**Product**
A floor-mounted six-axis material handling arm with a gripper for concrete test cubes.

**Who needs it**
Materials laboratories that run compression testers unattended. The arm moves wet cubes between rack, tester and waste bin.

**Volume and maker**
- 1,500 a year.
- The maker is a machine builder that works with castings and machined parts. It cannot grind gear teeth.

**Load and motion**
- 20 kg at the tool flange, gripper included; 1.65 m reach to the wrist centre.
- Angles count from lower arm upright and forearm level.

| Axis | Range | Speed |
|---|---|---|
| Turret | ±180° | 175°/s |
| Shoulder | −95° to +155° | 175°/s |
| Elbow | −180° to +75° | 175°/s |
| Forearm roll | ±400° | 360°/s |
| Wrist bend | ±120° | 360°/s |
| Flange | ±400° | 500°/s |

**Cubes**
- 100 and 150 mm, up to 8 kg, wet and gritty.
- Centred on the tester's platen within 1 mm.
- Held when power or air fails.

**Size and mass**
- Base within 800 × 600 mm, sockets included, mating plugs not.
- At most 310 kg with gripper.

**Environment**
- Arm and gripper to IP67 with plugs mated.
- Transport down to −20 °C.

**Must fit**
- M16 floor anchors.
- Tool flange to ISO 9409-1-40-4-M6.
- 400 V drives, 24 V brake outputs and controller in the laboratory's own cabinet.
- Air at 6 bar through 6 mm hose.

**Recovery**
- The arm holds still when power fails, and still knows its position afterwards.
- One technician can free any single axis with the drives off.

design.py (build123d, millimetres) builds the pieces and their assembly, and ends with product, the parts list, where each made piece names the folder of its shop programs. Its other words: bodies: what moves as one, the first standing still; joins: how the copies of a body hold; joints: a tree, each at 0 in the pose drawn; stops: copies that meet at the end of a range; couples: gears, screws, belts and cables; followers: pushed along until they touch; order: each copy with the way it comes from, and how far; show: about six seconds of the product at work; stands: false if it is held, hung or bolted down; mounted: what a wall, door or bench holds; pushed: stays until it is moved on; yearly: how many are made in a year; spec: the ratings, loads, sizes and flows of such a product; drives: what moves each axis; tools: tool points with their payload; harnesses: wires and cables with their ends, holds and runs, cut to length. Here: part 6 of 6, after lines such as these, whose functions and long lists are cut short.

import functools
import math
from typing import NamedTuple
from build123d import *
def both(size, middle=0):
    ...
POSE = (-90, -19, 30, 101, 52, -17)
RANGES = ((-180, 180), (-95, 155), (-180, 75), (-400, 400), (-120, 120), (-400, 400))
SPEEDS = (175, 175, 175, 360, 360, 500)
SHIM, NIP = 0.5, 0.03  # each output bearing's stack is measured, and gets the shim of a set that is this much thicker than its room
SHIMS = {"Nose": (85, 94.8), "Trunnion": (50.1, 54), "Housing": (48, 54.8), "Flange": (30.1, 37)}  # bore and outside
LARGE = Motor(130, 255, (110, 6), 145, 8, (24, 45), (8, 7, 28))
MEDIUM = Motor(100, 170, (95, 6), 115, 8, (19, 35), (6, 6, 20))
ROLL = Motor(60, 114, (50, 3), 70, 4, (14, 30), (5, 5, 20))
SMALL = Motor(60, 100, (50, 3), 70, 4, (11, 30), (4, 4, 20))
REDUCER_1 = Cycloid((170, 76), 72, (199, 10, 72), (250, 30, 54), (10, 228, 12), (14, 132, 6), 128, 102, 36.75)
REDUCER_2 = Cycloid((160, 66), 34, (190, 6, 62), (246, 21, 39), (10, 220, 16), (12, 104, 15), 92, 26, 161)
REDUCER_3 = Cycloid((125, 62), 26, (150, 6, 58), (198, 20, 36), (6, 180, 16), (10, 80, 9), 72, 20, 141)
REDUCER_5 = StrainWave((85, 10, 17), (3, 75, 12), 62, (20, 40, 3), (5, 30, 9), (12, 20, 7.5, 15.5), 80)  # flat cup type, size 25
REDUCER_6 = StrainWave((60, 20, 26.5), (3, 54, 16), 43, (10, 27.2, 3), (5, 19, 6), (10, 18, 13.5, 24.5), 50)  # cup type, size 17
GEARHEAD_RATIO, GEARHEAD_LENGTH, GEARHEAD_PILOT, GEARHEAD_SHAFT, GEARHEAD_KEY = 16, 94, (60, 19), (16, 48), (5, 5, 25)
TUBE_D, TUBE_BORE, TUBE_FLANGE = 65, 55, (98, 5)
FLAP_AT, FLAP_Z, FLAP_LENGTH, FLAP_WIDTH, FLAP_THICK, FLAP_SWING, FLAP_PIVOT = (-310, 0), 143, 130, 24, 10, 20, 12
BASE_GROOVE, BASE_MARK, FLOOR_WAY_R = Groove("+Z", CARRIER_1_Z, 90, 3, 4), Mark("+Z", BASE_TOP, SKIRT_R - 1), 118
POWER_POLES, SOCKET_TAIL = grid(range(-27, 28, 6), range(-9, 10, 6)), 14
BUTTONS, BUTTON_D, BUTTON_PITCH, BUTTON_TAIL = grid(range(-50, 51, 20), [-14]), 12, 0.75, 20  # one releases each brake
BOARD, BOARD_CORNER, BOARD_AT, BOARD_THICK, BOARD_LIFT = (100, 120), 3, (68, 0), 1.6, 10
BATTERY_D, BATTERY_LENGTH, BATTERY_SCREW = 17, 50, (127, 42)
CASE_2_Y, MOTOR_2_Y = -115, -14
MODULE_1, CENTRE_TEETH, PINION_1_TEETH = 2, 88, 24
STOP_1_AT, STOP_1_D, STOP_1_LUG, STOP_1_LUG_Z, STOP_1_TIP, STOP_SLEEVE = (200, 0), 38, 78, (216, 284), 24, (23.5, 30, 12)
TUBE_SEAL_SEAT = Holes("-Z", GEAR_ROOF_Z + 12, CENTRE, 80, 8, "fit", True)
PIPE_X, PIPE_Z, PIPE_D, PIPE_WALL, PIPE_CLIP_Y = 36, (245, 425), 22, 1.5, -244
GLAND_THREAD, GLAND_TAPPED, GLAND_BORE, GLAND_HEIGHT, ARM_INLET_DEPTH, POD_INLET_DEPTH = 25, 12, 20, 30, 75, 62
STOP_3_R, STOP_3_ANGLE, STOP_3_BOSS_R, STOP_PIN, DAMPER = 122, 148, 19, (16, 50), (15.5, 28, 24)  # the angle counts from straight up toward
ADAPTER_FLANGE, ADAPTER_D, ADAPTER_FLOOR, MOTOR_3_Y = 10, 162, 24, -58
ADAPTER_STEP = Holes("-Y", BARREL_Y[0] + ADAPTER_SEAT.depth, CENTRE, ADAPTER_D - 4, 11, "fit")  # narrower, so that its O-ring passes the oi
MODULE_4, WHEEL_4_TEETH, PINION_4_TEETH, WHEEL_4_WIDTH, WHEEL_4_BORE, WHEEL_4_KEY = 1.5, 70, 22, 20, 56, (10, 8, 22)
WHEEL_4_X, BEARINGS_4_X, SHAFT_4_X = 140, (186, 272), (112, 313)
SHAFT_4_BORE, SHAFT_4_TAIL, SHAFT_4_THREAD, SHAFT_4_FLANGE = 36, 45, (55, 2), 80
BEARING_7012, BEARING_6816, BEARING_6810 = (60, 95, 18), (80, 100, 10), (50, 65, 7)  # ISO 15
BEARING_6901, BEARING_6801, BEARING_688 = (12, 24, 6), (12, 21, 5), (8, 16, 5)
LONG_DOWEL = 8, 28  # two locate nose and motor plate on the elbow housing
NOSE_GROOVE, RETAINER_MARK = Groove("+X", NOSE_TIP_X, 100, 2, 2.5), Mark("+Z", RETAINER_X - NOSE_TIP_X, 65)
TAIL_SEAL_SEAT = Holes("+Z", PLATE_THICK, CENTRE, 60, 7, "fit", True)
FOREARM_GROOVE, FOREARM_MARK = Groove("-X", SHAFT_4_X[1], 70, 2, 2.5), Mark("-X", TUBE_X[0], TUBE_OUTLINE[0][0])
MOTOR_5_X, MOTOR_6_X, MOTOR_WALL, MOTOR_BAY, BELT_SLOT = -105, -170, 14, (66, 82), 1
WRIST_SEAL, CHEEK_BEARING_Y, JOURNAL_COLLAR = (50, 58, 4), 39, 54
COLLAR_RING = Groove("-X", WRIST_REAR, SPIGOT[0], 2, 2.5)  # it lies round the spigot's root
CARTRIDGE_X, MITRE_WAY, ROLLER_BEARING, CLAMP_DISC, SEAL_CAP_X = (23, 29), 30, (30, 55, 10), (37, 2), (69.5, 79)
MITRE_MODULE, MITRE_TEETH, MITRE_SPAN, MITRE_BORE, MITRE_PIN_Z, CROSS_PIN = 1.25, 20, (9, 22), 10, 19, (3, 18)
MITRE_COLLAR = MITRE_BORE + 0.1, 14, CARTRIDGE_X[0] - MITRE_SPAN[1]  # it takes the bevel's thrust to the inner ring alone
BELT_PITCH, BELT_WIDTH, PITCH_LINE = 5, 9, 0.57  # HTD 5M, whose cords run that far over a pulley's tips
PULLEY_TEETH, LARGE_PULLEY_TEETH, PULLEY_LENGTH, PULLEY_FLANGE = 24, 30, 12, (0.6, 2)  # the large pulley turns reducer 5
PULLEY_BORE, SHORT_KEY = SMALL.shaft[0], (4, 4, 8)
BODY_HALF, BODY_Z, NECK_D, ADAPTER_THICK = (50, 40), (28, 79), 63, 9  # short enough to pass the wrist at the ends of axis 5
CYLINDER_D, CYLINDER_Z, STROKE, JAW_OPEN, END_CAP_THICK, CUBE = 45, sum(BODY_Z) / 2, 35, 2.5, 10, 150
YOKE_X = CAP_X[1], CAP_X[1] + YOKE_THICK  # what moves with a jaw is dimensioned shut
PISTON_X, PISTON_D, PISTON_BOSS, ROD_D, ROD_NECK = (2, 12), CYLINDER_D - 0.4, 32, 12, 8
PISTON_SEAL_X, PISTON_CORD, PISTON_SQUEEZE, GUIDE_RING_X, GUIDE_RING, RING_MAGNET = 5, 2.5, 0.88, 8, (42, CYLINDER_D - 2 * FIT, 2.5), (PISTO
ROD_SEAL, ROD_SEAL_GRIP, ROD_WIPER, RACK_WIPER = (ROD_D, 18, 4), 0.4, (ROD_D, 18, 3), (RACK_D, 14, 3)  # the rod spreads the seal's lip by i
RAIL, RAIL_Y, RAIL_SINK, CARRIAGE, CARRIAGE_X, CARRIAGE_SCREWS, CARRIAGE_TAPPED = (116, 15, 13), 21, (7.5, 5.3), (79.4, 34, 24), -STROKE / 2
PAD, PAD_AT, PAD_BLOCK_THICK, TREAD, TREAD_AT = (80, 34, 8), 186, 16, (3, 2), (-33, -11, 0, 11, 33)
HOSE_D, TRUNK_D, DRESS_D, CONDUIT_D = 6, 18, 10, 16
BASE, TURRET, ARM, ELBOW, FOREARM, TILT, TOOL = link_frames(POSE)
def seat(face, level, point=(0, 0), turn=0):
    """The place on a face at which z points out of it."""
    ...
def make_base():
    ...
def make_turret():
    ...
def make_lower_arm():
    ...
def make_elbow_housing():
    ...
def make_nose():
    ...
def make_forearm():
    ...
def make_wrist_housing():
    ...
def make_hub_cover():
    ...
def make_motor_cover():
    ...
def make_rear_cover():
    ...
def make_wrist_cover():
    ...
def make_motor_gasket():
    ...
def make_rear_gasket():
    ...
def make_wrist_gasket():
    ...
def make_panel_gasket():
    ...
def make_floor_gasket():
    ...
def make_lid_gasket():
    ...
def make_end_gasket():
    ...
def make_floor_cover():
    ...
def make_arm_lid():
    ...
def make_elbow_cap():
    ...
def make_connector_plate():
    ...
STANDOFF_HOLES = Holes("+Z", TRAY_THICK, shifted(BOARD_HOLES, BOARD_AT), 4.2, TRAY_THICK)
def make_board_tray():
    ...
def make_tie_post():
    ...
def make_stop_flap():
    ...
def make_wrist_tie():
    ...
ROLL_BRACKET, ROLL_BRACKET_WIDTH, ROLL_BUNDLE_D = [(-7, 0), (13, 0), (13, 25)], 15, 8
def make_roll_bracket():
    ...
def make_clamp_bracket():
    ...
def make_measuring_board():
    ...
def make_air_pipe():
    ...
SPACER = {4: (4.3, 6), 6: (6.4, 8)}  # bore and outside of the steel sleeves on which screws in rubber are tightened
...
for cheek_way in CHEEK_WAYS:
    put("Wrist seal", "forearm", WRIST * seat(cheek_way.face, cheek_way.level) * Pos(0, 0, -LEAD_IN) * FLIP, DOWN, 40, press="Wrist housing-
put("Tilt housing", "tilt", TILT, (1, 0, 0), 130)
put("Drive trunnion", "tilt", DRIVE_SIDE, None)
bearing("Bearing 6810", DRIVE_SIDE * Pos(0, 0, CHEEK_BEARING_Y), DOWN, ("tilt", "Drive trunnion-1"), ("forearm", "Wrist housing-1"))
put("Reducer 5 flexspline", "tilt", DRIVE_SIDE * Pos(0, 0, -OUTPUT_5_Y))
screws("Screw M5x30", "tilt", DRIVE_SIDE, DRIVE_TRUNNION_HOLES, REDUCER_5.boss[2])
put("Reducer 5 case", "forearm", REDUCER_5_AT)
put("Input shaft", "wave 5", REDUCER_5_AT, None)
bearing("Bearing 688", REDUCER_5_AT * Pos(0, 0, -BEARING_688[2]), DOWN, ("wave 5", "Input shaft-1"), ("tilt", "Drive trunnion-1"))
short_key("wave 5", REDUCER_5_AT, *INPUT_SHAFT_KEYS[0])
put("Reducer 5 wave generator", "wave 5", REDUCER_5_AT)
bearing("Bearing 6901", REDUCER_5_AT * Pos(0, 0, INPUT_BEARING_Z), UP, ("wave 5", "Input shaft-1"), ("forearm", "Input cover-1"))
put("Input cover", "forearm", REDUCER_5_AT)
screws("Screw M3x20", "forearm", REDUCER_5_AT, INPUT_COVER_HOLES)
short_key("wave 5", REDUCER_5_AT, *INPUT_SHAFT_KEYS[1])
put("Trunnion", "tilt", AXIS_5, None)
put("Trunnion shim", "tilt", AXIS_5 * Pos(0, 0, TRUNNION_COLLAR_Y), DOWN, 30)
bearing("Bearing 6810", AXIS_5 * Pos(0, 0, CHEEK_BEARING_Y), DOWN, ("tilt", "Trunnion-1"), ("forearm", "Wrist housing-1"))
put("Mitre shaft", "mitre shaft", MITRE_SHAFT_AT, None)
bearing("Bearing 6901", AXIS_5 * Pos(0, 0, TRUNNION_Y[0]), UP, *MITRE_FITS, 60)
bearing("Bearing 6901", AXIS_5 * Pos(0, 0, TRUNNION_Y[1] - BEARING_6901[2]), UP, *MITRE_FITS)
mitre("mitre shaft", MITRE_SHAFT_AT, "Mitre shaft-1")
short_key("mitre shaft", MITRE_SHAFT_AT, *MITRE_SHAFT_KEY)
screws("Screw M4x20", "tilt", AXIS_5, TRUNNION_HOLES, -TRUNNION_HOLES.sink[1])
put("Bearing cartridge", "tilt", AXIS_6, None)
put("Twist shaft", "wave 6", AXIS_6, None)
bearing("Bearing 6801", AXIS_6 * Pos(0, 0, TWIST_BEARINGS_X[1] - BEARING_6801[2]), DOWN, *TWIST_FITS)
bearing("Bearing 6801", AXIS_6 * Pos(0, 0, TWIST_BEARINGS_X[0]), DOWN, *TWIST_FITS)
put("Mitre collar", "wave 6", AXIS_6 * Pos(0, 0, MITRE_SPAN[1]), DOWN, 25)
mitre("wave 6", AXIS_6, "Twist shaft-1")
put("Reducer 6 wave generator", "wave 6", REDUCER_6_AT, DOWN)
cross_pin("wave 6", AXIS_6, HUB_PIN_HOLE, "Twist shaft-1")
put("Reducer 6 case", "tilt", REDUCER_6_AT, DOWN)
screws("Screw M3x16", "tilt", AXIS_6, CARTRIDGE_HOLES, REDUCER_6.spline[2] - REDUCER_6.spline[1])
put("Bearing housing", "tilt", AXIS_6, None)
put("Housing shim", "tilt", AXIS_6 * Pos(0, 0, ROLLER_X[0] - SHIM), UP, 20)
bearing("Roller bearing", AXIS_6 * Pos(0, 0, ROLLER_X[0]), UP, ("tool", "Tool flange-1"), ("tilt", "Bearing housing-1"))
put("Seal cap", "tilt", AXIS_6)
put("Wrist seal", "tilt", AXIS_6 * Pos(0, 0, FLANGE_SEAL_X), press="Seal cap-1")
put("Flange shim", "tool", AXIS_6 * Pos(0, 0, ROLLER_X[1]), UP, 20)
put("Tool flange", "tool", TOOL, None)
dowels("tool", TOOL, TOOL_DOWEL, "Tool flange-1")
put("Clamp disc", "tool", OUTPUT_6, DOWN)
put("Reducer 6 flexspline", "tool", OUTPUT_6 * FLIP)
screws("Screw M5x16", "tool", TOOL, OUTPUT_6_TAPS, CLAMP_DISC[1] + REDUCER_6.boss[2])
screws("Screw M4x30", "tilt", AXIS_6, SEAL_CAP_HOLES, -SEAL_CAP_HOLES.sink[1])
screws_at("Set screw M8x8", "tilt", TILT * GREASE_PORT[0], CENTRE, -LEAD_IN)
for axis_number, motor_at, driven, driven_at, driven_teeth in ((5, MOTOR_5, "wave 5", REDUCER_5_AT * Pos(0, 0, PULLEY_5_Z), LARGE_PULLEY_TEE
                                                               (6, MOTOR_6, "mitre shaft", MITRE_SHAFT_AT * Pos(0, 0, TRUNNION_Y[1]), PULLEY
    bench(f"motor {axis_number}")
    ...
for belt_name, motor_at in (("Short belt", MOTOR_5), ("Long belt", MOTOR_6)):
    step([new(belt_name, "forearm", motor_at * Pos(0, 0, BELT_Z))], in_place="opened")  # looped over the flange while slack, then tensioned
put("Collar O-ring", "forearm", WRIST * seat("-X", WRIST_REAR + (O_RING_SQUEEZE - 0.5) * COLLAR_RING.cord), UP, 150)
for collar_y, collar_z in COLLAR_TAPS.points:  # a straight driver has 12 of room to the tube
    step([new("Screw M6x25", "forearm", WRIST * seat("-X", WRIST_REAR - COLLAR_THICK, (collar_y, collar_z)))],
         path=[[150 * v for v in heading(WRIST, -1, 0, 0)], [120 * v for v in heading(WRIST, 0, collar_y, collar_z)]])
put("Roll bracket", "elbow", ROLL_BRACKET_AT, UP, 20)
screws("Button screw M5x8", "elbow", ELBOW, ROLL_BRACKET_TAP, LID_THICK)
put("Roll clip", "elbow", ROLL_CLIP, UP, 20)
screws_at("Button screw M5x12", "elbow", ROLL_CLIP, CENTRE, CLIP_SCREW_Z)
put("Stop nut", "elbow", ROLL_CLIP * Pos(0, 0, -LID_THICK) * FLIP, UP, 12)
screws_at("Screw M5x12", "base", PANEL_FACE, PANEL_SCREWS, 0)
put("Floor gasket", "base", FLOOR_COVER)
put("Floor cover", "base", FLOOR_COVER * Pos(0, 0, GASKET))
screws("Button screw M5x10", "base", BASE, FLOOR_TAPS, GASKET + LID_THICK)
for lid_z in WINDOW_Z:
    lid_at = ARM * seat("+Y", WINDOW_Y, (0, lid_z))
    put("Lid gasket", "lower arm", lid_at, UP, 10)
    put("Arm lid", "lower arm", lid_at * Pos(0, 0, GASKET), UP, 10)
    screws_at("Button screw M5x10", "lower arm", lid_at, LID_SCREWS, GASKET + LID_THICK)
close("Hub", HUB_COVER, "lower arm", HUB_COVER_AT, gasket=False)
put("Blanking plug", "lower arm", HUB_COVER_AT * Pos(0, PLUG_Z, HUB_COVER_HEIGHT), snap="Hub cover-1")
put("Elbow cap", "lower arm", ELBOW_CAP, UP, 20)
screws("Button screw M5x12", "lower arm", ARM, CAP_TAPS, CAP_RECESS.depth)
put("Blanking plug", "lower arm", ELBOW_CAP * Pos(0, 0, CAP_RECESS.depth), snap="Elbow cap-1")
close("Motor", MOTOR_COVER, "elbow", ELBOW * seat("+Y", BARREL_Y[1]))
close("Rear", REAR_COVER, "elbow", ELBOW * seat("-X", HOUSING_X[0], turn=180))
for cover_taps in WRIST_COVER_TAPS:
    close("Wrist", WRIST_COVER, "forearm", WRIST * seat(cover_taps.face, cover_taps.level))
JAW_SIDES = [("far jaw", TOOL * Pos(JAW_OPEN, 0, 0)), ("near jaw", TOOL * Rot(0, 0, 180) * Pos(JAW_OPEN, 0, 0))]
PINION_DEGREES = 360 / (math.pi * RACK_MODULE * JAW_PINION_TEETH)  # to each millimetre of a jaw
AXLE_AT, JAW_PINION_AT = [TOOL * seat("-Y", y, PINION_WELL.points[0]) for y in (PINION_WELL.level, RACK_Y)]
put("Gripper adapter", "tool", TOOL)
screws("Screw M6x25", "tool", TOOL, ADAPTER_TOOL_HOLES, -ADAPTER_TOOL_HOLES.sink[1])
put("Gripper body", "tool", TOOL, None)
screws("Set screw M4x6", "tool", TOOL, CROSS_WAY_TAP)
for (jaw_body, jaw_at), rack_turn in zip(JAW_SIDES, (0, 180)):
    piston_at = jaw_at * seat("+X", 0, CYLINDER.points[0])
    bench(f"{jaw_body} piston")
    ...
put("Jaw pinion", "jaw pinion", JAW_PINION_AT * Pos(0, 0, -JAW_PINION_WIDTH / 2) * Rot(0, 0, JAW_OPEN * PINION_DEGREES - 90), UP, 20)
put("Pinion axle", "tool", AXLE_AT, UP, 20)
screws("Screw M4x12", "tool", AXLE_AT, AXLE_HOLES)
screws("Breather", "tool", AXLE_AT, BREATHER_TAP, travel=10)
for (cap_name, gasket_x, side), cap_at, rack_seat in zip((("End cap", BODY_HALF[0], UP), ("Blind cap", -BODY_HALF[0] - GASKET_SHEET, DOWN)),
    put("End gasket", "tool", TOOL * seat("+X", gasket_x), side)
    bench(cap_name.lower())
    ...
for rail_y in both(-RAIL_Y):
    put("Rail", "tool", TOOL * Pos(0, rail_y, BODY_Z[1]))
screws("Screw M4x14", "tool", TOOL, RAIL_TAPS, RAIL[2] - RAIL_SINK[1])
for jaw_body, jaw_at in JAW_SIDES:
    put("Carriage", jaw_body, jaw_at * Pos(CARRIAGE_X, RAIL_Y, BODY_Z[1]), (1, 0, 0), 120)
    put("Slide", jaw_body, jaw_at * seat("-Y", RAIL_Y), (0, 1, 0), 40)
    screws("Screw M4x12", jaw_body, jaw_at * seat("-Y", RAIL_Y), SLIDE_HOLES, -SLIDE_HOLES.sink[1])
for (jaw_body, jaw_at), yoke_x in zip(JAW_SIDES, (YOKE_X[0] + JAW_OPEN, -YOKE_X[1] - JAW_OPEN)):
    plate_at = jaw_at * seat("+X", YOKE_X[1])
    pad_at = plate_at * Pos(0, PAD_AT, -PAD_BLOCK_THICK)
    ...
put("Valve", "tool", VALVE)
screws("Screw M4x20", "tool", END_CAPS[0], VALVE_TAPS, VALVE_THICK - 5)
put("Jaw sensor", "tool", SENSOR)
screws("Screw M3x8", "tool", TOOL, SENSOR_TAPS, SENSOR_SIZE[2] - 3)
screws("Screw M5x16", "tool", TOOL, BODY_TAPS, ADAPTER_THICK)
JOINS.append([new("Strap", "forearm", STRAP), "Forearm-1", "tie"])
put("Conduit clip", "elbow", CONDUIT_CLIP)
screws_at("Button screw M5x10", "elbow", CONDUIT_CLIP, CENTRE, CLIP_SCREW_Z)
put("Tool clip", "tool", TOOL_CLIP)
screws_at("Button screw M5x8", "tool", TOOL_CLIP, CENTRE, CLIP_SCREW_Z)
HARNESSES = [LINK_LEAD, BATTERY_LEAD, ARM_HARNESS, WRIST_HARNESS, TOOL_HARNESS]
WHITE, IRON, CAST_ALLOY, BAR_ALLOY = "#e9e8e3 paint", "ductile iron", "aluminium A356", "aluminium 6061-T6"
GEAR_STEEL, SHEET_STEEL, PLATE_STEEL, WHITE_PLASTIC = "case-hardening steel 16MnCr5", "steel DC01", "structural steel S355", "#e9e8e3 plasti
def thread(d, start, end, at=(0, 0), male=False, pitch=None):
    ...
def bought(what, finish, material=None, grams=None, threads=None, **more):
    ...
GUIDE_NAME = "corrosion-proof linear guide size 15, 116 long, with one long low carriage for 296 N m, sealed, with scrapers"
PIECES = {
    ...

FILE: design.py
    "Release button": bought("flush push button 12, IP67, momentary changeover, 24 V 2 A", "stainless steel", "stainless steel", 8, [thread(BUTTON_D, 0, -SOCKET_TAIL, male=True, pitch=BUTTON_PITCH)]),
    "Button nut": bought("lock nut M12x0.75", "nickel", "brass", 1, [thread(BUTTON_D, 0, 2.5, pitch=BUTTON_PITCH)]),
    "Locknut": bought("self-locking shaft nut KM11, M55x2", "steel", "steel", 160, [thread(SHAFT_4_THREAD[0], 0, 11, pitch=SHAFT_4_THREAD[1])]),
    "Mitre gear": bought("mitre gear with hardened teeth, module 1.25, 20 teeth, bore 10, pin hole 3", "steel", "steel", 26),
    **{name: bought(f"toothed belt HTD {(PULLEY_TEETH + teeth) * BELT_PITCH // 2 - 2 * x}-5M-9", "black rubber", "rubber CR")
       for name, x, teeth in (("Short belt", MOTOR_5_X, LARGE_PULLEY_TEETH), ("Long belt", MOTOR_6_X, PULLEY_TEETH))},
    "Oil plug M16x12": bought("screw plug DIN 908 M16x1.5 with captive seal", "zinc steel", "steel", 22, [thread(16, 0, -12, male=True)]),
    "Gland": bought("conduit gland M25x1.5, IP68", WHITE_PLASTIC, "PA6", 22, [thread(GLAND_THREAD, 0, -9, male=True)]),
    "Branch gland": bought("swivelling Y conduit gland M25x1.5, IP68, with a sealed side entry for a 6 hose", WHITE_PLASTIC, "PA6", 40, [thread(GLAND_THREAD, 0, -9, male=True)]),
    "Blanking plug": bought("blanking grommet 32", "black rubber", "rubber EPDM"),
    "Twin clamp": bought("twin hose clamp DIN 3015-3", WHITE_PLASTIC, "PA6", 35),
    **{f"{name} clip": bought(f"rubber-lined P-clip DIN 3016, {d}", "blackened steel", "steel", 12)
       for name, d in (("Trunk", TRUNK_D), ("Hose", HOSE_D), ("Battery", BATTERY_D), ("Pipe", PIPE_D), ("Tool", DRESS_D), ("Conduit", CONDUIT_D), ("Roll", ROLL_BUNDLE_D))},
    "Strap": bought("rubber cable strap, 10 wide", "black rubber", "rubber EPDM"),
    "Pipe fitting": bought("press fitting, 22 pipe to 6 push-in", WHITE, "aluminium", 20),
    "Power socket": bought("heavy-duty bulkhead socket size 16 B, 40 poles and leading earth, 500 V 16 A", "grey paint", "aluminium", 260),
    "Earth block": bought("push-in earth distribution block, 12 ways of 2.5 mm2 on one bar, 24 A", "#7fae2e plastic", "PA6", 22),
    "Earth washer": {"bought": "ISO7089 M6"}, "Earth nut": {"bought": "ISO4032 M6"},
    "Signal socket": bought("M23 flange socket, 12 poles", "nickel", "brass", 45),
    "User socket": bought("M12 panel socket, 8 poles, M16x1.5", "nickel", "brass", 25, [thread(16, 0, -SOCKET_TAIL, male=True)]),
    "Air inlet": bought("push-in bulkhead union for 6 hose, M16x1.5", "nickel", "brass", 25, [thread(16, 0, -SOCKET_TAIL, male=True)]),
    "Bulkhead nut": bought("lock nut M16x1.5", "nickel", "brass", 4, [thread(16, 0, 4)]),
    "Tool socket": bought("swivelling angled M12 feed-through, 8 poles, M16x1.5", "black plastic", "PA6", 25, [thread(16, 0, -10, male=True)]),
    "Air outlet": bought("swivelling angled push-in feed-through for 6 hose, M16x1.5", "black plastic", "PA6", 20, [thread(16, 0, -10, male=True)]),
    "Stop nut": {"bought": "ISO7040 M5"},
    "Buffer sleeve": bought("spacer sleeve 6.4x8x10", "zinc steel", "steel"), "Pad sleeve": bought("spacer sleeve 4.3x6x3", "zinc steel", "steel"),
    "Standoff": {"bought": "STANDOFF M3x10"},
    "Battery": bought("lithium battery pack 3.6 V 3.6 Ah, 17x50, with fuse and leads", "blue plastic", grams=26),
    "Dowel": {"bought": "ISO2338 6x16"}, "Long dowel": {"bought": "ISO2338 8x28"},
    **{name: bought("metal-cased polyurethane %s %dx%dx%d" % (what, *size), "black rubber", "TPU") for name, what, size in (
        ("Rod seal", "pneumatic rod seal", ROD_SEAL), ("Rod wiper", "wiper seal", ROD_WIPER), ("Rack wiper", "wiper seal", RACK_WIPER))},
    "Guide ring": bought("slit piston guide band 45x42x2.5", "brown plastic", "PTFE", flexible=True),
    "Breather": bought("sintered breather M5", "nickel", "brass", 2, [thread(BREATHER_TAP.d, 0, -4, male=True)]),
    "Magnet": bought("plastic-bonded ring magnet 42x32x3", "black plastic", grams=6),
    "Rail": bought(GUIDE_NAME, "blackened steel", "steel", 150),
    "Carriage": bought(GUIDE_NAME, "blackened steel", "steel", 220, [thread(4, CARRIAGE[2], CARRIAGE[2] - CARRIAGE_TAPPED, p) for p in CARRIAGE_SCREWS]),
    "Valve": bought("bistable 5/2 solenoid valve 24 V 1 W with inlet check valve, flange ports with seals", "black plastic", "aluminium", 85),
    "Jaw sensor": bought("magnetic position sensor 24 V, three switch points", "light grey plastic", "PA6", 10)}


def placed(name, piece):
    return [place * piece for place in PLACES[name]]


if __name__ == "__main__":
    assembly = Compound(children=[
        *placed("Base", make_base()),  # Base
        *placed("Base O-ring", make_face_ring(BASE_GROOVE)),  # Base O-ring
        *placed("Stop flap", make_stop_flap()),  # Stop flap
        *placed("Flap pivot", make_shoulder_screw()),  # Flap pivot
        *placed("Oil plug M16x12", make_oil_plug()),  # Oil plug M16x12
        *placed("Turret", make_turret()),  # Turret
        *placed("Tube seal", make_lip_seal(TUBE_D, TUBE_SEAL_SEAT.d, 8)),  # Tube seal
        *placed("Reducer 1 case", make_reducer_case(REDUCER_1)),  # Reducer 1 case
        *placed("Reducer 1 carrier", make_reducer_carrier(REDUCER_1)),  # Reducer 1 carrier
        *placed("Reducer 1 bearing", make_reducer_bearing(REDUCER_1)),  # Reducer 1 bearing
        *placed("Reducer 1 disc", make_reducer_disc(REDUCER_1)),  # Reducer 1 disc
        *placed("Reducer 1 crank", make_reducer_crank(REDUCER_1)),  # Reducer 1 crank
        *placed("Reducer 1 O-ring", make_o_ring(REDUCER_1.case[0], 3)),  # Reducer 1 O-ring
        *placed("Bearing 6816 inner", make_bearing_ring(BEARING_6816, outer=False)),  # Bearing 6816 inner
        *placed("Bearing 6816 outer", make_bearing_ring(BEARING_6816, outer=True)),  # Bearing 6816 outer
        *placed("Reducer 1 input", make_hollow_input()),  # Reducer 1 input
        *placed("Centre gear", make_centre_gear()),  # Centre gear
        *placed("Screw M6x16", make_cap_screw(6, 16)),  # Screw M6x16
        *placed("Screw M10x40", make_cap_screw(10, 40)),  # Screw M10x40
        *placed("Turret stop", make_turret_stop()),  # Turret stop
        *placed("Stop sleeve", make_washer(*STOP_SLEEVE)),  # Stop sleeve
        *placed("Set screw M8x16", make_set_screw(8, 16)),  # Set screw M8x16
        *placed("Screw M14x55", make_cap_screw(14, 55)),  # Screw M14x55
        *placed("Cable tube", make_cable_tube()),  # Cable tube
        *placed("Tube O-ring", make_o_ring(TUBE_D, 2.5)),  # Tube O-ring
        *placed("Tube liner", make_tube_liner()),  # Tube liner
        *placed("Screw M5x12", make_cap_screw(5, 12)),  # Screw M5x12
        *placed("Tie post", make_tie_post()),  # Tie post
        *placed("Large motor case", make_motor_case(LARGE)),  # Large motor case
        *placed("Large motor stator", make_motor_stator(LARGE)),  # Large motor stator
        *placed("Large motor brake", make_motor_brake(LARGE)),  # Large motor brake
        *placed("Large motor resolver", make_motor_resolver(LARGE)),  # Large motor resolver
        *placed("Large motor rotor", make_motor_rotor(LARGE)),  # Large motor rotor
        *placed("Large motor O-ring", make_o_ring(LARGE.pilot[0], 2)),  # Large motor O-ring
        *placed("Large motor key", make_key(LARGE.key)),  # Large motor key
        *placed("Turret pinion", make_turret_pinion()),  # Turret pinion
        *placed("Large end washer", make_washer(6.6, 32, 3)),  # Large end washer
        *placed("Screw M6x50", make_cap_screw(6, 50)),  # Screw M6x50
        *placed("Screw M8x30", make_cap_screw(8, 30)),  # Screw M8x30
        *placed("Clamp bracket", make_clamp_bracket()),  # Clamp bracket
        *placed("Trunk clip", make_p_clip(TRUNK_D, 6)),  # Trunk clip
        *placed("Hose clip", make_p_clip(HOSE_D, 6)),  # Hose clip
        *placed("Twin clamp", make_twin_clamp()),  # Twin clamp
        *placed("Screw M6x35", make_cap_screw(6, 35)),  # Screw M6x35
        *placed("Reducer 2 case", make_reducer_case(REDUCER_2)),  # Reducer 2 case
        *placed("Reducer 2 carrier", make_reducer_carrier(REDUCER_2)),  # Reducer 2 carrier
        *placed("Reducer 2 bearing", make_reducer_bearing(REDUCER_2)),  # Reducer 2 bearing
        *placed("Reducer 2 disc", make_reducer_disc(REDUCER_2)),  # Reducer 2 disc
        *placed("Reducer 2 crank", make_reducer_crank(REDUCER_2)),  # Reducer 2 crank
        *placed("Reducer 2 O-ring", make_o_ring(REDUCER_2.case[0], 3)),  # Reducer 2 O-ring
        *placed("Painted screw M10x40", make_cap_screw(10, 40)),  # Painted screw M10x40
        *placed("Lower arm", make_lower_arm()),  # Lower arm
        *placed("Screw M12x35", make_cap_screw(12, 35)),  # Screw M12x35
        *placed("Reducer 2 input", make_input_gear(REDUCER_2, LARGE)),  # Reducer 2 input
        *placed("Screw M6x40", make_cap_screw(6, 40)),  # Screw M6x40
        *placed("Buffer", make_buffer()),  # Buffer
        *placed("Buffer sleeve", make_washer(*SPACER[6], BUFFER_FLOOR)),  # Buffer sleeve
        *placed("Button screw M6x20", make_button_screw(6, 20)),  # Button screw M6x20
        *placed("Stop pin", make_pin(*STOP_PIN)),  # Stop pin
        *placed("Damper", make_washer(*DAMPER)),  # Damper
        *placed("Elbow housing", make_elbow_housing()),  # Elbow housing
        *placed("Reducer adapter", make_reducer_adapter()),  # Reducer adapter
        *placed("Reducer 3 case", make_reducer_case(REDUCER_3)),  # Reducer 3 case
        *placed("Reducer 3 carrier", make_reducer_carrier(REDUCER_3)),  # Reducer 3 carrier
        *placed("Reducer 3 bearing", make_reducer_bearing(REDUCER_3)),  # Reducer 3 bearing
        *placed("Reducer 3 disc", make_reducer_disc(REDUCER_3)),  # Reducer 3 disc
        *placed("Reducer 3 crank", make_reducer_crank(REDUCER_3)),  # Reducer 3 crank
        *placed("Reducer 3 O-ring", make_o_ring(REDUCER_3.case[0], 3)),  # Reducer 3 O-ring
        *placed("Elbow motor case", make_motor_case(MEDIUM)),  # Elbow motor case
        *placed("Elbow motor stator", make_motor_stator(MEDIUM)),  # Elbow motor stator
        *placed("Elbow motor brake", make_motor_brake(MEDIUM)),  # Elbow motor brake
        *placed("Elbow motor resolver", make_motor_resolver(MEDIUM)),  # Elbow motor resolver
        *placed("Elbow motor rotor", make_motor_rotor(MEDIUM)),  # Elbow motor rotor
        *placed("Elbow motor O-ring", make_o_ring(MEDIUM.pilot[0], 2)),  # Elbow motor O-ring
        *placed("Elbow motor key", make_key(MEDIUM.key)),  # Elbow motor key
        *placed("Reducer 3 input", make_input_gear(REDUCER_3, MEDIUM)),  # Reducer 3 input
        *placed("Screw M6x25", make_cap_screw(6, 25)),  # Screw M6x25
        *placed("Screw M8x25", make_cap_screw(8, 25)),  # Screw M8x25
        *placed("Adapter O-ring", make_o_ring(ADAPTER_D, 2)),  # Adapter O-ring
        *placed("Step O-ring", make_o_ring(ADAPTER_STEP.d, 2)),  # Step O-ring
        *placed("Painted screw M6x40", make_cap_screw(6, 40)),  # Painted screw M6x40
        *placed("Screw M10x35", make_cap_screw(10, 35)),  # Screw M10x35
        *placed("Nose", make_nose()),  # Nose

        *placed("Long dowel", make_pin(*LONG_DOWEL)),  # Long dowel
        *placed("Nose O-ring", make_face_ring(NOSE_GROOVE)),  # Nose O-ring
        *placed("Roll shaft", make_roll_shaft()),  # Roll shaft
        *placed("Shaft liner", make_shaft_liner()),  # Shaft liner
        *placed("Bearing 7012 inner", make_bearing_ring(BEARING_7012, outer=False)),  # Bearing 7012 inner
        *placed("Bearing 7012 outer", make_bearing_ring(BEARING_7012, outer=True)),  # Bearing 7012 outer
        *placed("Inner spacer", make_inner_spacer()),  # Inner spacer
        *placed("Bearing spacer", make_bearing_spacer()),  # Bearing spacer
        *placed("Nose shim", make_washer(*SHIMS["Nose"], SHIM)),  # Nose shim
        *placed("Seal retainer", make_seal_retainer()),  # Seal retainer
        *placed("Screw M5x20", make_cap_screw(5, 20)),  # Screw M5x20
        *placed("Front seal", make_lip_seal(SHAFT_4_FLANGE, 100, 10)),  # Front seal
        *placed("Wheel key", make_key(WHEEL_4_KEY)),  # Wheel key
        *placed("Roll wheel", make_roll_wheel()),  # Roll wheel
        *placed("Locknut", make_locknut()),  # Locknut
        *placed("Motor plate", make_motor_plate()),  # Motor plate
        *placed("Tail seal", make_lip_seal(SHAFT_4_TAIL, TAIL_SEAL_SEAT.d, 7)),  # Tail seal
        *placed("Gearhead case", make_gearhead_case()),  # Gearhead case
        *placed("Gearhead output", make_gearhead_output()),  # Gearhead output
        *placed("Gearhead input", make_gearhead_input()),  # Gearhead input
        *placed("Roll motor case", make_motor_case(ROLL)),  # Roll motor case
        *placed("Roll motor stator", make_motor_stator(ROLL)),  # Roll motor stator
        *placed("Roll motor brake", make_motor_brake(ROLL)),  # Roll motor brake
        *placed("Roll motor resolver", make_motor_resolver(ROLL)),  # Roll motor resolver
        *placed("Roll motor rotor", make_motor_rotor(ROLL)),  # Roll motor rotor
        *placed("Roll motor key", make_key(ROLL.key)),  # Roll motor key
        *placed("Screw M4x12", make_cap_screw(4, 12)),  # Screw M4x12
        *placed("Screw M5x16", make_cap_screw(5, 16)),  # Screw M5x16
        *placed("Gearhead key", make_key(GEARHEAD_KEY)),  # Gearhead key
        *placed("Roll pinion", make_roll_pinion()),  # Roll pinion
        *placed("Small end washer", make_washer(5.5, 20, 2)),  # Small end washer
        *placed("Screw M8x60", make_cap_screw(8, 60)),  # Screw M8x60
        *placed("Forearm", make_forearm()),  # Forearm
        *placed("Forearm O-ring", make_face_ring(FOREARM_GROOVE)),  # Forearm O-ring
        *placed("Screw M8x40", make_cap_screw(8, 40)),  # Screw M8x40
        *placed("Earth screw M5x6", make_button_screw(5, 6)),  # Earth screw M5x6
        *placed("Panel gasket", make_panel_gasket()),  # Panel gasket
        *placed("Board tray", make_board_tray()),  # Board tray
        *placed("Standoff", make_washer(3, STANDOFF_HOLES.d, BOARD_LIFT)),  # Standoff
        *placed("Measuring board", make_measuring_board()),  # Measuring board
        *placed("Screw M3x8", make_cap_screw(3, 8)),  # Screw M3x8
        *placed("Battery clip", make_p_clip(BATTERY_D)),  # Battery clip
        *placed("Battery", make_pin(BATTERY_D, BATTERY_LENGTH)),  # Battery
        *placed("Button screw M5x12", make_button_screw(5, 12)),  # Button screw M5x12
        *placed("Stop nut", make_nut(5, 8, 4.7, 1.5)),  # Stop nut
        *placed("Connector plate", make_connector_plate()),  # Connector plate
        *placed("Button screw M5x16", make_button_screw(5, 16)),  # Button screw M5x16
        *placed("Power socket", make_power_socket()),  # Power socket
        *placed("Screw M4x8", make_cap_screw(4, 8)),  # Screw M4x8
        *placed("Signal socket", make_signal_socket()),  # Signal socket
        *placed("Screw M3x6", make_cap_screw(3, 6)),  # Screw M3x6
        *placed("User socket", make_bulkhead(10)),  # User socket
        *placed("Bulkhead nut", make_nut(16, 19, 4)),  # Bulkhead nut
        *placed("Air inlet", make_bulkhead(HOSE_D)),  # Air inlet
        *placed("Release button", make_push_button()),  # Release button
        *placed("Button nut", make_nut(BUTTON_D, 14, 2.5)),  # Button nut
        *placed("Earth block", make_earth_block()),  # Earth block
        *placed("Earth screw M6x20", make_button_screw(6, 20)),  # Earth screw M6x20
        *placed("Earth washer", make_washer(*EARTH_WASHER)),  # Earth washer
        *placed("Earth nut", make_nut(*EARTH_NUT)),  # Earth nut
        *placed("Cable transit", make_cable_transit()),  # Cable transit
        *placed("Gland", make_gland()),  # Gland
        *placed("Branch gland", make_branch_gland()),  # Branch gland
        *placed("Air pipe", make_air_pipe()),  # Air pipe
        *placed("Pipe clip", make_p_clip(PIPE_D)),  # Pipe clip
        *placed("Pipe fitting", make_pipe_fitting()),  # Pipe fitting
        *placed("Button screw M5x10", make_button_screw(5, 10)),  # Button screw M5x10
        *placed("Tool socket", make_angled_outlet()),  # Tool socket
        *placed("Air outlet", make_angled_outlet()),  # Air outlet
        *placed("Wrist housing", make_wrist_housing()),  # Wrist housing
        *placed("Dowel", make_pin(6, 16)),  # Dowel
        *placed("Wrist tie", make_wrist_tie()),  # Wrist tie
        *placed("Button screw M5x8", make_button_screw(5, 8)),  # Button screw M5x8
        *placed("Wrist seal", make_lip_seal(*WRIST_SEAL)),  # Wrist seal
        *placed("Tilt housing", make_tilt_housing()),  # Tilt housing
        *placed("Drive trunnion", make_drive_trunnion()),  # Drive trunnion
        *placed("Bearing 6810 inner", make_bearing_ring(BEARING_6810, outer=False)),  # Bearing 6810 inner
        *placed("Bearing 6810 outer", make_bearing_ring(BEARING_6810, outer=True)),  # Bearing 6810 outer
        *placed("Bearing 688 inner", make_bearing_ring(BEARING_688, outer=False)),  # Bearing 688 inner
        *placed("Bearing 688 outer", make_bearing_ring(BEARING_688, outer=True)),  # Bearing 688 outer
        *placed("Reducer 5 flexspline", make_wave_output(REDUCER_5)),  # Reducer 5 flexspline
        *placed("Screw M5x30", make_cap_screw(5, 30)),  # Screw M5x30
        *placed("Reducer 5 case", make_wave_case(REDUCER_5)),  # Reducer 5 case
        *placed("Input shaft", make_input_shaft()),  # Input shaft
        *placed("Short key", make_key(SHORT_KEY)),  # Short key
        *placed("Reducer 5 wave generator", make_wave_generator(REDUCER_5)),  # Reducer 5 wave generator
        *placed("Bearing 6901 inner", make_bearing_ring(BEARING_6901, outer=False)),  # Bearing 6901 inner
        *placed("Bearing 6901 outer", make_bearing_ring(BEARING_6901, outer=True)),  # Bearing 6901 outer
        *placed("Input cover", make_input_cover()),  # Input cover
        *placed("Screw M3x20", make_cap_screw(3, 20)),  # Screw M3x20
        *placed("Trunnion", make_trunnion()),  # Trunnion
        *placed("Trunnion shim", make_washer(*SHIMS["Trunnion"], SHIM)),  # Trunnion shim
        *placed("Mitre shaft", make_mitre_shaft()),  # Mitre shaft
        *placed("Mitre gear", make_mitre_gear()),  # Mitre gear
        *placed("Cross pin", make_pin(*CROSS_PIN)),  # Cross pin
        *placed("Screw M4x20", make_cap_screw(4, 20)),  # Screw M4x20
        *placed("Bearing cartridge", make_bearing_cartridge()),  # Bearing cartridge
        *placed("Bearing 6801 inner", make_bearing_ring(BEARING_6801, outer=False)),  # Bearing 6801 inner
        *placed("Bearing 6801 outer", make_bearing_ring(BEARING_6801, outer=True)),  # Bearing 6801 outer
        *placed("Twist shaft", make_twist_shaft()),  # Twist shaft
        *placed("Mitre collar", make_washer(*MITRE_COLLAR)),  # Mitre collar
        *placed("Reducer 6 wave generator", make_wave_generator(REDUCER_6)),  # Reducer 6 wave generator
        *placed("Reducer 6 case", make_wave_case(REDUCER_6)),  # Reducer 6 case
        *placed("Screw M3x16", make_cap_screw(3, 16)),  # Screw M3x16
        *placed("Bearing housing", make_bearing_housing()),  # Bearing housing
        *placed("Housing shim", make_washer(*SHIMS["Housing"], SHIM)),  # Housing shim
        *placed("Roller bearing inner", make_bearing_ring(ROLLER_BEARING, outer=False)),  # Roller bearing inner
        *placed("Roller bearing outer", make_bearing_ring(ROLLER_BEARING, outer=True)),  # Roller bearing outer
        *placed("Seal cap", make_seal_cap()),  # Seal cap
        *placed("Flange shim", make_washer(*SHIMS["Flange"], SHIM)),  # Flange shim
        *placed("Tool flange", make_tool_flange()),  # Tool flange
        *placed("Clamp disc", make_clamp_disc()),  # Clamp disc
        *placed("Reducer 6 flexspline", make_wave_output(REDUCER_6)),  # Reducer 6 flexspline
        *placed("Screw M4x30", make_cap_screw(4, 30)),  # Screw M4x30
        *placed("Set screw M8x8", make_set_screw(8, 8)),  # Set screw M8x8
        *placed("Small motor case", make_motor_case(SMALL)),  # Small motor case
        *placed("Small motor stator", make_motor_stator(SMALL)),  # Small motor stator
        *placed("Small motor brake", make_motor_brake(SMALL)),  # Small motor brake
        *placed("Small motor resolver", make_motor_resolver(SMALL)),  # Small motor resolver
        *placed("Small motor rotor", make_motor_rotor(SMALL)),  # Small motor rotor
        *placed("Small motor key", make_key(SMALL.key)),  # Small motor key
        *placed("Pulley", make_pulley()),  # Pulley
        *placed("Large pulley", make_large_pulley()),  # Large pulley
        *placed("Set screw M4x10", make_set_screw(4, 10)),  # Set screw M4x10
        *placed("Short belt", make_belt(-MOTOR_5_X, LARGE_PULLEY_TEETH)),  # Short belt
        *placed("Long belt", make_belt(-MOTOR_6_X, PULLEY_TEETH)),  # Long belt
        *placed("Collar O-ring", make_face_ring(COLLAR_RING)),  # Collar O-ring
        *placed("Roll bracket", make_roll_bracket()),  # Roll bracket
        *placed("Roll clip", make_p_clip(ROLL_BUNDLE_D)),  # Roll clip
        *placed("Floor gasket", make_floor_gasket()),  # Floor gasket
        *placed("Floor cover", make_floor_cover()),  # Floor cover
        *placed("Lid gasket", make_lid_gasket()),  # Lid gasket
        *placed("Arm lid", make_arm_lid()),  # Arm lid
        *placed("Hub cover", make_hub_cover()),  # Hub cover
        *placed("Blanking plug", make_blanking_plug()),  # Blanking plug
        *placed("Elbow cap", make_elbow_cap()),  # Elbow cap
        *placed("Motor gasket", make_motor_gasket()),  # Motor gasket
        *placed("Motor cover", make_motor_cover()),  # Motor cover
        *placed("Rear gasket", make_rear_gasket()),  # Rear gasket
        *placed("Rear cover", make_rear_cover()),  # Rear cover
        *placed("Wrist gasket", make_wrist_gasket()),  # Wrist gasket
        *placed("Wrist cover", make_wrist_cover()),  # Wrist cover
        *placed("Gripper adapter", make_gripper_adapter()),  # Gripper adapter
        *placed("Gripper body", make_gripper_body()),  # Gripper body
        *placed("Set screw M4x6", make_set_screw(4, 6)),  # Set screw M4x6
        *placed("Piston", make_piston()),  # Piston
        *placed("Magnet", make_washer(*RING_MAGNET)),  # Magnet
        *placed("Piston O-ring", make_o_ring(CYLINDER_D, PISTON_CORD, PISTON_SQUEEZE)),  # Piston O-ring
        *placed("Guide ring", make_washer(*GUIDE_RING)),  # Guide ring
        *placed("Rack", make_rack()),  # Rack
        *placed("Jaw pinion", make_jaw_pinion()),  # Jaw pinion
        *placed("Pinion axle", make_pinion_axle()),  # Pinion axle
        *placed("Breather", make_breather()),  # Breather
        *placed("End gasket", make_end_gasket()),  # End gasket
        *placed("End cap", make_end_cap()),  # End cap
        *placed("Blind cap", make_blind_cap()),  # Blind cap
        *placed("Rod seal", make_lip_seal(ROD_D - 2 * ROD_SEAL_GRIP, *ROD_SEAL[1:])),  # Rod seal
        *placed("Rod wiper", make_lip_seal(*ROD_WIPER)),  # Rod wiper
        *placed("Rack wiper", make_lip_seal(*RACK_WIPER)),  # Rack wiper
        *placed("Screw M4x16", make_cap_screw(4, 16)),  # Screw M4x16
        *placed("Rail", make_rail()),  # Rail
        *placed("Screw M4x14", make_cap_screw(4, 14)),  # Screw M4x14
        *placed("Carriage", make_carriage()),  # Carriage
        *placed("Slide", make_slide()),  # Slide
        *placed("Yoke", make_yoke()),  # Yoke
        *placed("Screw M6x20", make_cap_screw(6, 20)),  # Screw M6x20
        *placed("Jaw", make_jaw()),  # Jaw
        *placed("Pad block", make_pad_block()),  # Pad block
        *placed("Jaw pad", make_jaw_pad()),  # Jaw pad
        *placed("Pad sleeve", make_washer(*SPACER[4], PAD_FLOOR)),  # Pad sleeve
        *placed("Button screw M4x30", make_button_screw(4, 30)),  # Button screw M4x30
        *placed("Screw M6x12", make_cap_screw(6, 12)),  # Screw M6x12
        *placed("Valve", make_valve()),  # Valve
        *placed("Jaw sensor", make_sensor()),  # Jaw sensor
        *placed("Strap", make_strap()),  # Strap
        *placed("Conduit clip", make_p_clip(CONDUIT_D)),  # Conduit clip
        *placed("Tool clip", make_p_clip(DRESS_D)),  # Tool clip
    ])


def hinge(name, on, moves, frame, along=UP, **more):
    return {"name": name, "type": "hinge", "on": on, "moves": moves, "at": point(frame, 0, 0, 0), "axis": heading(frame, *along), **more}


def geared(follows, drive, ratio, *between, **more):
    return {"follows": follows, "drive": drive, "ratio": ratio, "between": list(between), **more}


def reach(*angles, **more):
    return {**{f"axis {k + 1}": angle - POSE[k] for k, angle in enumerate(angles)}, **more}


LINKS = ["base", "turret", "lower arm", "elbow", "forearm", "tilt", "tool"]
AXES = [REDUCER_1_AT, ARM * seat("+Y", CASE_2_Y), ADAPTER_AT, AXIS_4 * Pos(0, 0, BEARINGS_4_X[1]), AXIS_5, TOOL]
RATINGS = [("Large motor", 1, 980, 2450), ("Large motor", 2, 1200, 3000), ("Elbow motor", 1, 520, 1300), ("Roll motor", 1, 52, 130), ("Small motor", 1, 44, 96), ("Small motor", 2, 21, 44)]
JAW_RANGE = [-JAW_OPEN, STROKE - JAW_OPEN]
JAW_ON_CUBE = CUBE / 2 + PAD[2] + PAD_BLOCK_THICK - YOKE_X[1] - JAW_OPEN

product = {
    "name": "Six-axis handling arm, 20 kg, 1.65 m, with cube gripper",
    "yearly": 1500,
    "pieces": PIECES,

    "bodies": BODIES,
    "joins": JOINS,
    "joints": [
        *[hinge(f"axis {k + 1}", LINKS[k], LINKS[k + 1], AXES[k], range=[end - POSE[k] for end in RANGES[k]]) for k in range(6)],
        *[hinge(body, on, body, frame) for body, on, frame in (
            ("centre gear", "turret", CENTRE_GEAR_AT), ("rotor 1", "turret", MOTOR_1 * FLIP), ("rotor 2", "turret", MOTOR_2 * FLIP), ("rotor 3", "elbow", MOTOR_3 * FLIP),
            ("pinion 4", "elbow", GEARHEAD), ("rotor 4", "elbow", MOTOR_4), ("wave 5", "forearm", REDUCER_5_AT * FLIP), ("rotor 5", "forearm", MOTOR_5 * FLIP),
            ("wave 6", "tilt", REDUCER_6_AT * FLIP), ("mitre shaft", "tilt", AXIS_5), ("rotor 6", "forearm", MOTOR_6), ("jaw pinion", "tool", JAW_PINION_AT))],
        hinge("flap", "base", "flap", FLAP, range=list(both(FLAP_SWING))),
        *[{"name": body, "type": "slide", "on": "tool", "moves": body, "at": point(frame, CARRIAGE_X, RAIL_Y, BODY_Z[1] + 7), "axis": heading(frame, 1, 0, 0), "range": JAW_RANGE}
          for body, frame in JAW_SIDES]],
    "stops": [{"joint": "far jaw", "at": JAW_RANGE[0], "between": ["Yoke-1", "End cap-1"]}, {"joint": "far jaw", "at": JAW_RANGE[1], "between": ["Piston-1", "End cap-1"]},
              *[{"joint": "flap", "at": end, "between": ["Stop flap-1", "Base-1"]} for end in both(FLAP_SWING)]],
    "followers": [{"joint": "flap", "between": ["Stop flap-1", "Stop sleeve-1"], "pushed": True}],
    "couples": [
        geared("centre gear", "axis 1", REDUCER_1.ratio, "Reducer 1 input-1", "Reducer 1 crank-1", unit=True),
        geared("rotor 1", "centre gear", -CENTRE_TEETH / PINION_1_TEETH, "Turret pinion-1", "Centre gear-1"),
        geared("rotor 2", "axis 2", REDUCER_2.ratio, "Reducer 2 input-1", "Reducer 2 crank-1", unit=True),
        geared("rotor 3", "axis 3", -REDUCER_3.ratio, "Reducer 3 input-1", "Reducer 3 crank-1", unit=True),
        geared("pinion 4", "axis 4", -WHEEL_4_TEETH / PINION_4_TEETH, "Roll pinion-1", "Roll wheel-1"),
        geared("rotor 4", "pinion 4", GEARHEAD_RATIO, "Gearhead input-1", "Gearhead output-1", unit=True),
        geared("wave 5", "axis 5", -REDUCER_5.ratio, "Reducer 5 wave generator-1", "Reducer 5 flexspline-1", unit=True),
        {"follows": "rotor 5", "drive": "wave 5", "between": ["Pulley-1", "Large pulley-1"], "belt": "Short belt-1"},
        geared("wave 6", "axis 6", -REDUCER_6.ratio, "Reducer 6 wave generator-1", "Reducer 6 flexspline-1", unit=True),
        geared("mitre shaft", "wave 6", -1, "Mitre gear-1", "Mitre gear-2"),
        {"follows": "rotor 6", "drive": "mitre shaft", "between": ["Pulley-2", "Pulley-3"], "belt": "Long belt-1"},
        geared("jaw pinion", "far jaw", PINION_DEGREES, "Jaw pinion-1", "Rack-1"),
        geared("near jaw", "jaw pinion", 1 / PINION_DEGREES, "Rack-2", "Jaw pinion-1")],
    "drives": [
        *[{"joint": f"axis {k + 1}", "by": [f"{name} stator-{copy}", f"{name} rotor-{copy}"], "rated": rated, "peak": peak, "speed": SPEEDS[k], "brake": True, **({"with": "axis 5"} if k == 5 else {})}
          for k, (name, copy, rated, peak) in enumerate(RATINGS)],
        {"joint": "far jaw", "by": ["Gripper body-1", "Piston-1"], "rated": 1670, "peak": 1770, "speed": 100}],  # 6 bar round the rods of two 45 mm pistons that the pinion joins, less the seals' friction
    "tools": [{"on": "Tool flange-1", "at": point(TOOL, 0, 0, 0), "payload_kg": 20}],
    "harnesses": HARNESSES,
    "order": ORDER,
    "show": [
        {"move": reach(POSE[0] + 40, 25, 15, 0, 50, 0, **{"far jaw": JAW_RANGE[1]}), "seconds": 1.5},
        {"move": {"far jaw": JAW_ON_CUBE}, "seconds": 0.4},
        {"move": reach(POSE[0] - 20, -25, 10, -40, 30, 40), "seconds": 1.2},
        {"move": reach(POSE[0] - 75, 28, -10, 0, -18, -90), "seconds": 1.4},
        {"move": {"far jaw": JAW_RANGE[1]}, "seconds": 0.4},
        {"move": reach(*POSE, **{"far jaw": 0}), "seconds": 1.5}],
    "stands": False,
    "mounted": ["Base-1"],
    "spec": {"grams": 273500 + 4500,
             "volts": 400, "ip": 67,  # with the plugs mated; the gripper's breather and the valve's exhaust are only splash-proof
             "mates": [["Tool flange-1", "PCD 40"]],
             "work": [{"drive": "far jaw", "by": "fluid", "out": "near jaw", "travel": STROKE, "newtons": 835, "rated": 1670}],
             "loads": [{"on": "Tool flange-1", "newtons": 400, "way": list(DOWN), "at": point(TOOL, 0, 0, 0)}, {"in": "Gripper body-1", "bar": 6}],  # 20 kg, speeding up at 1 g
             "flows": [{"of": "air", "bar": 6, "in": point(PIPE_ENDS[0], 0, 0, 20), "out": point(PIPE_ENDS[1], 0, 0, 20), "bore": 4}]}}  # hoses lead to and from this pipe
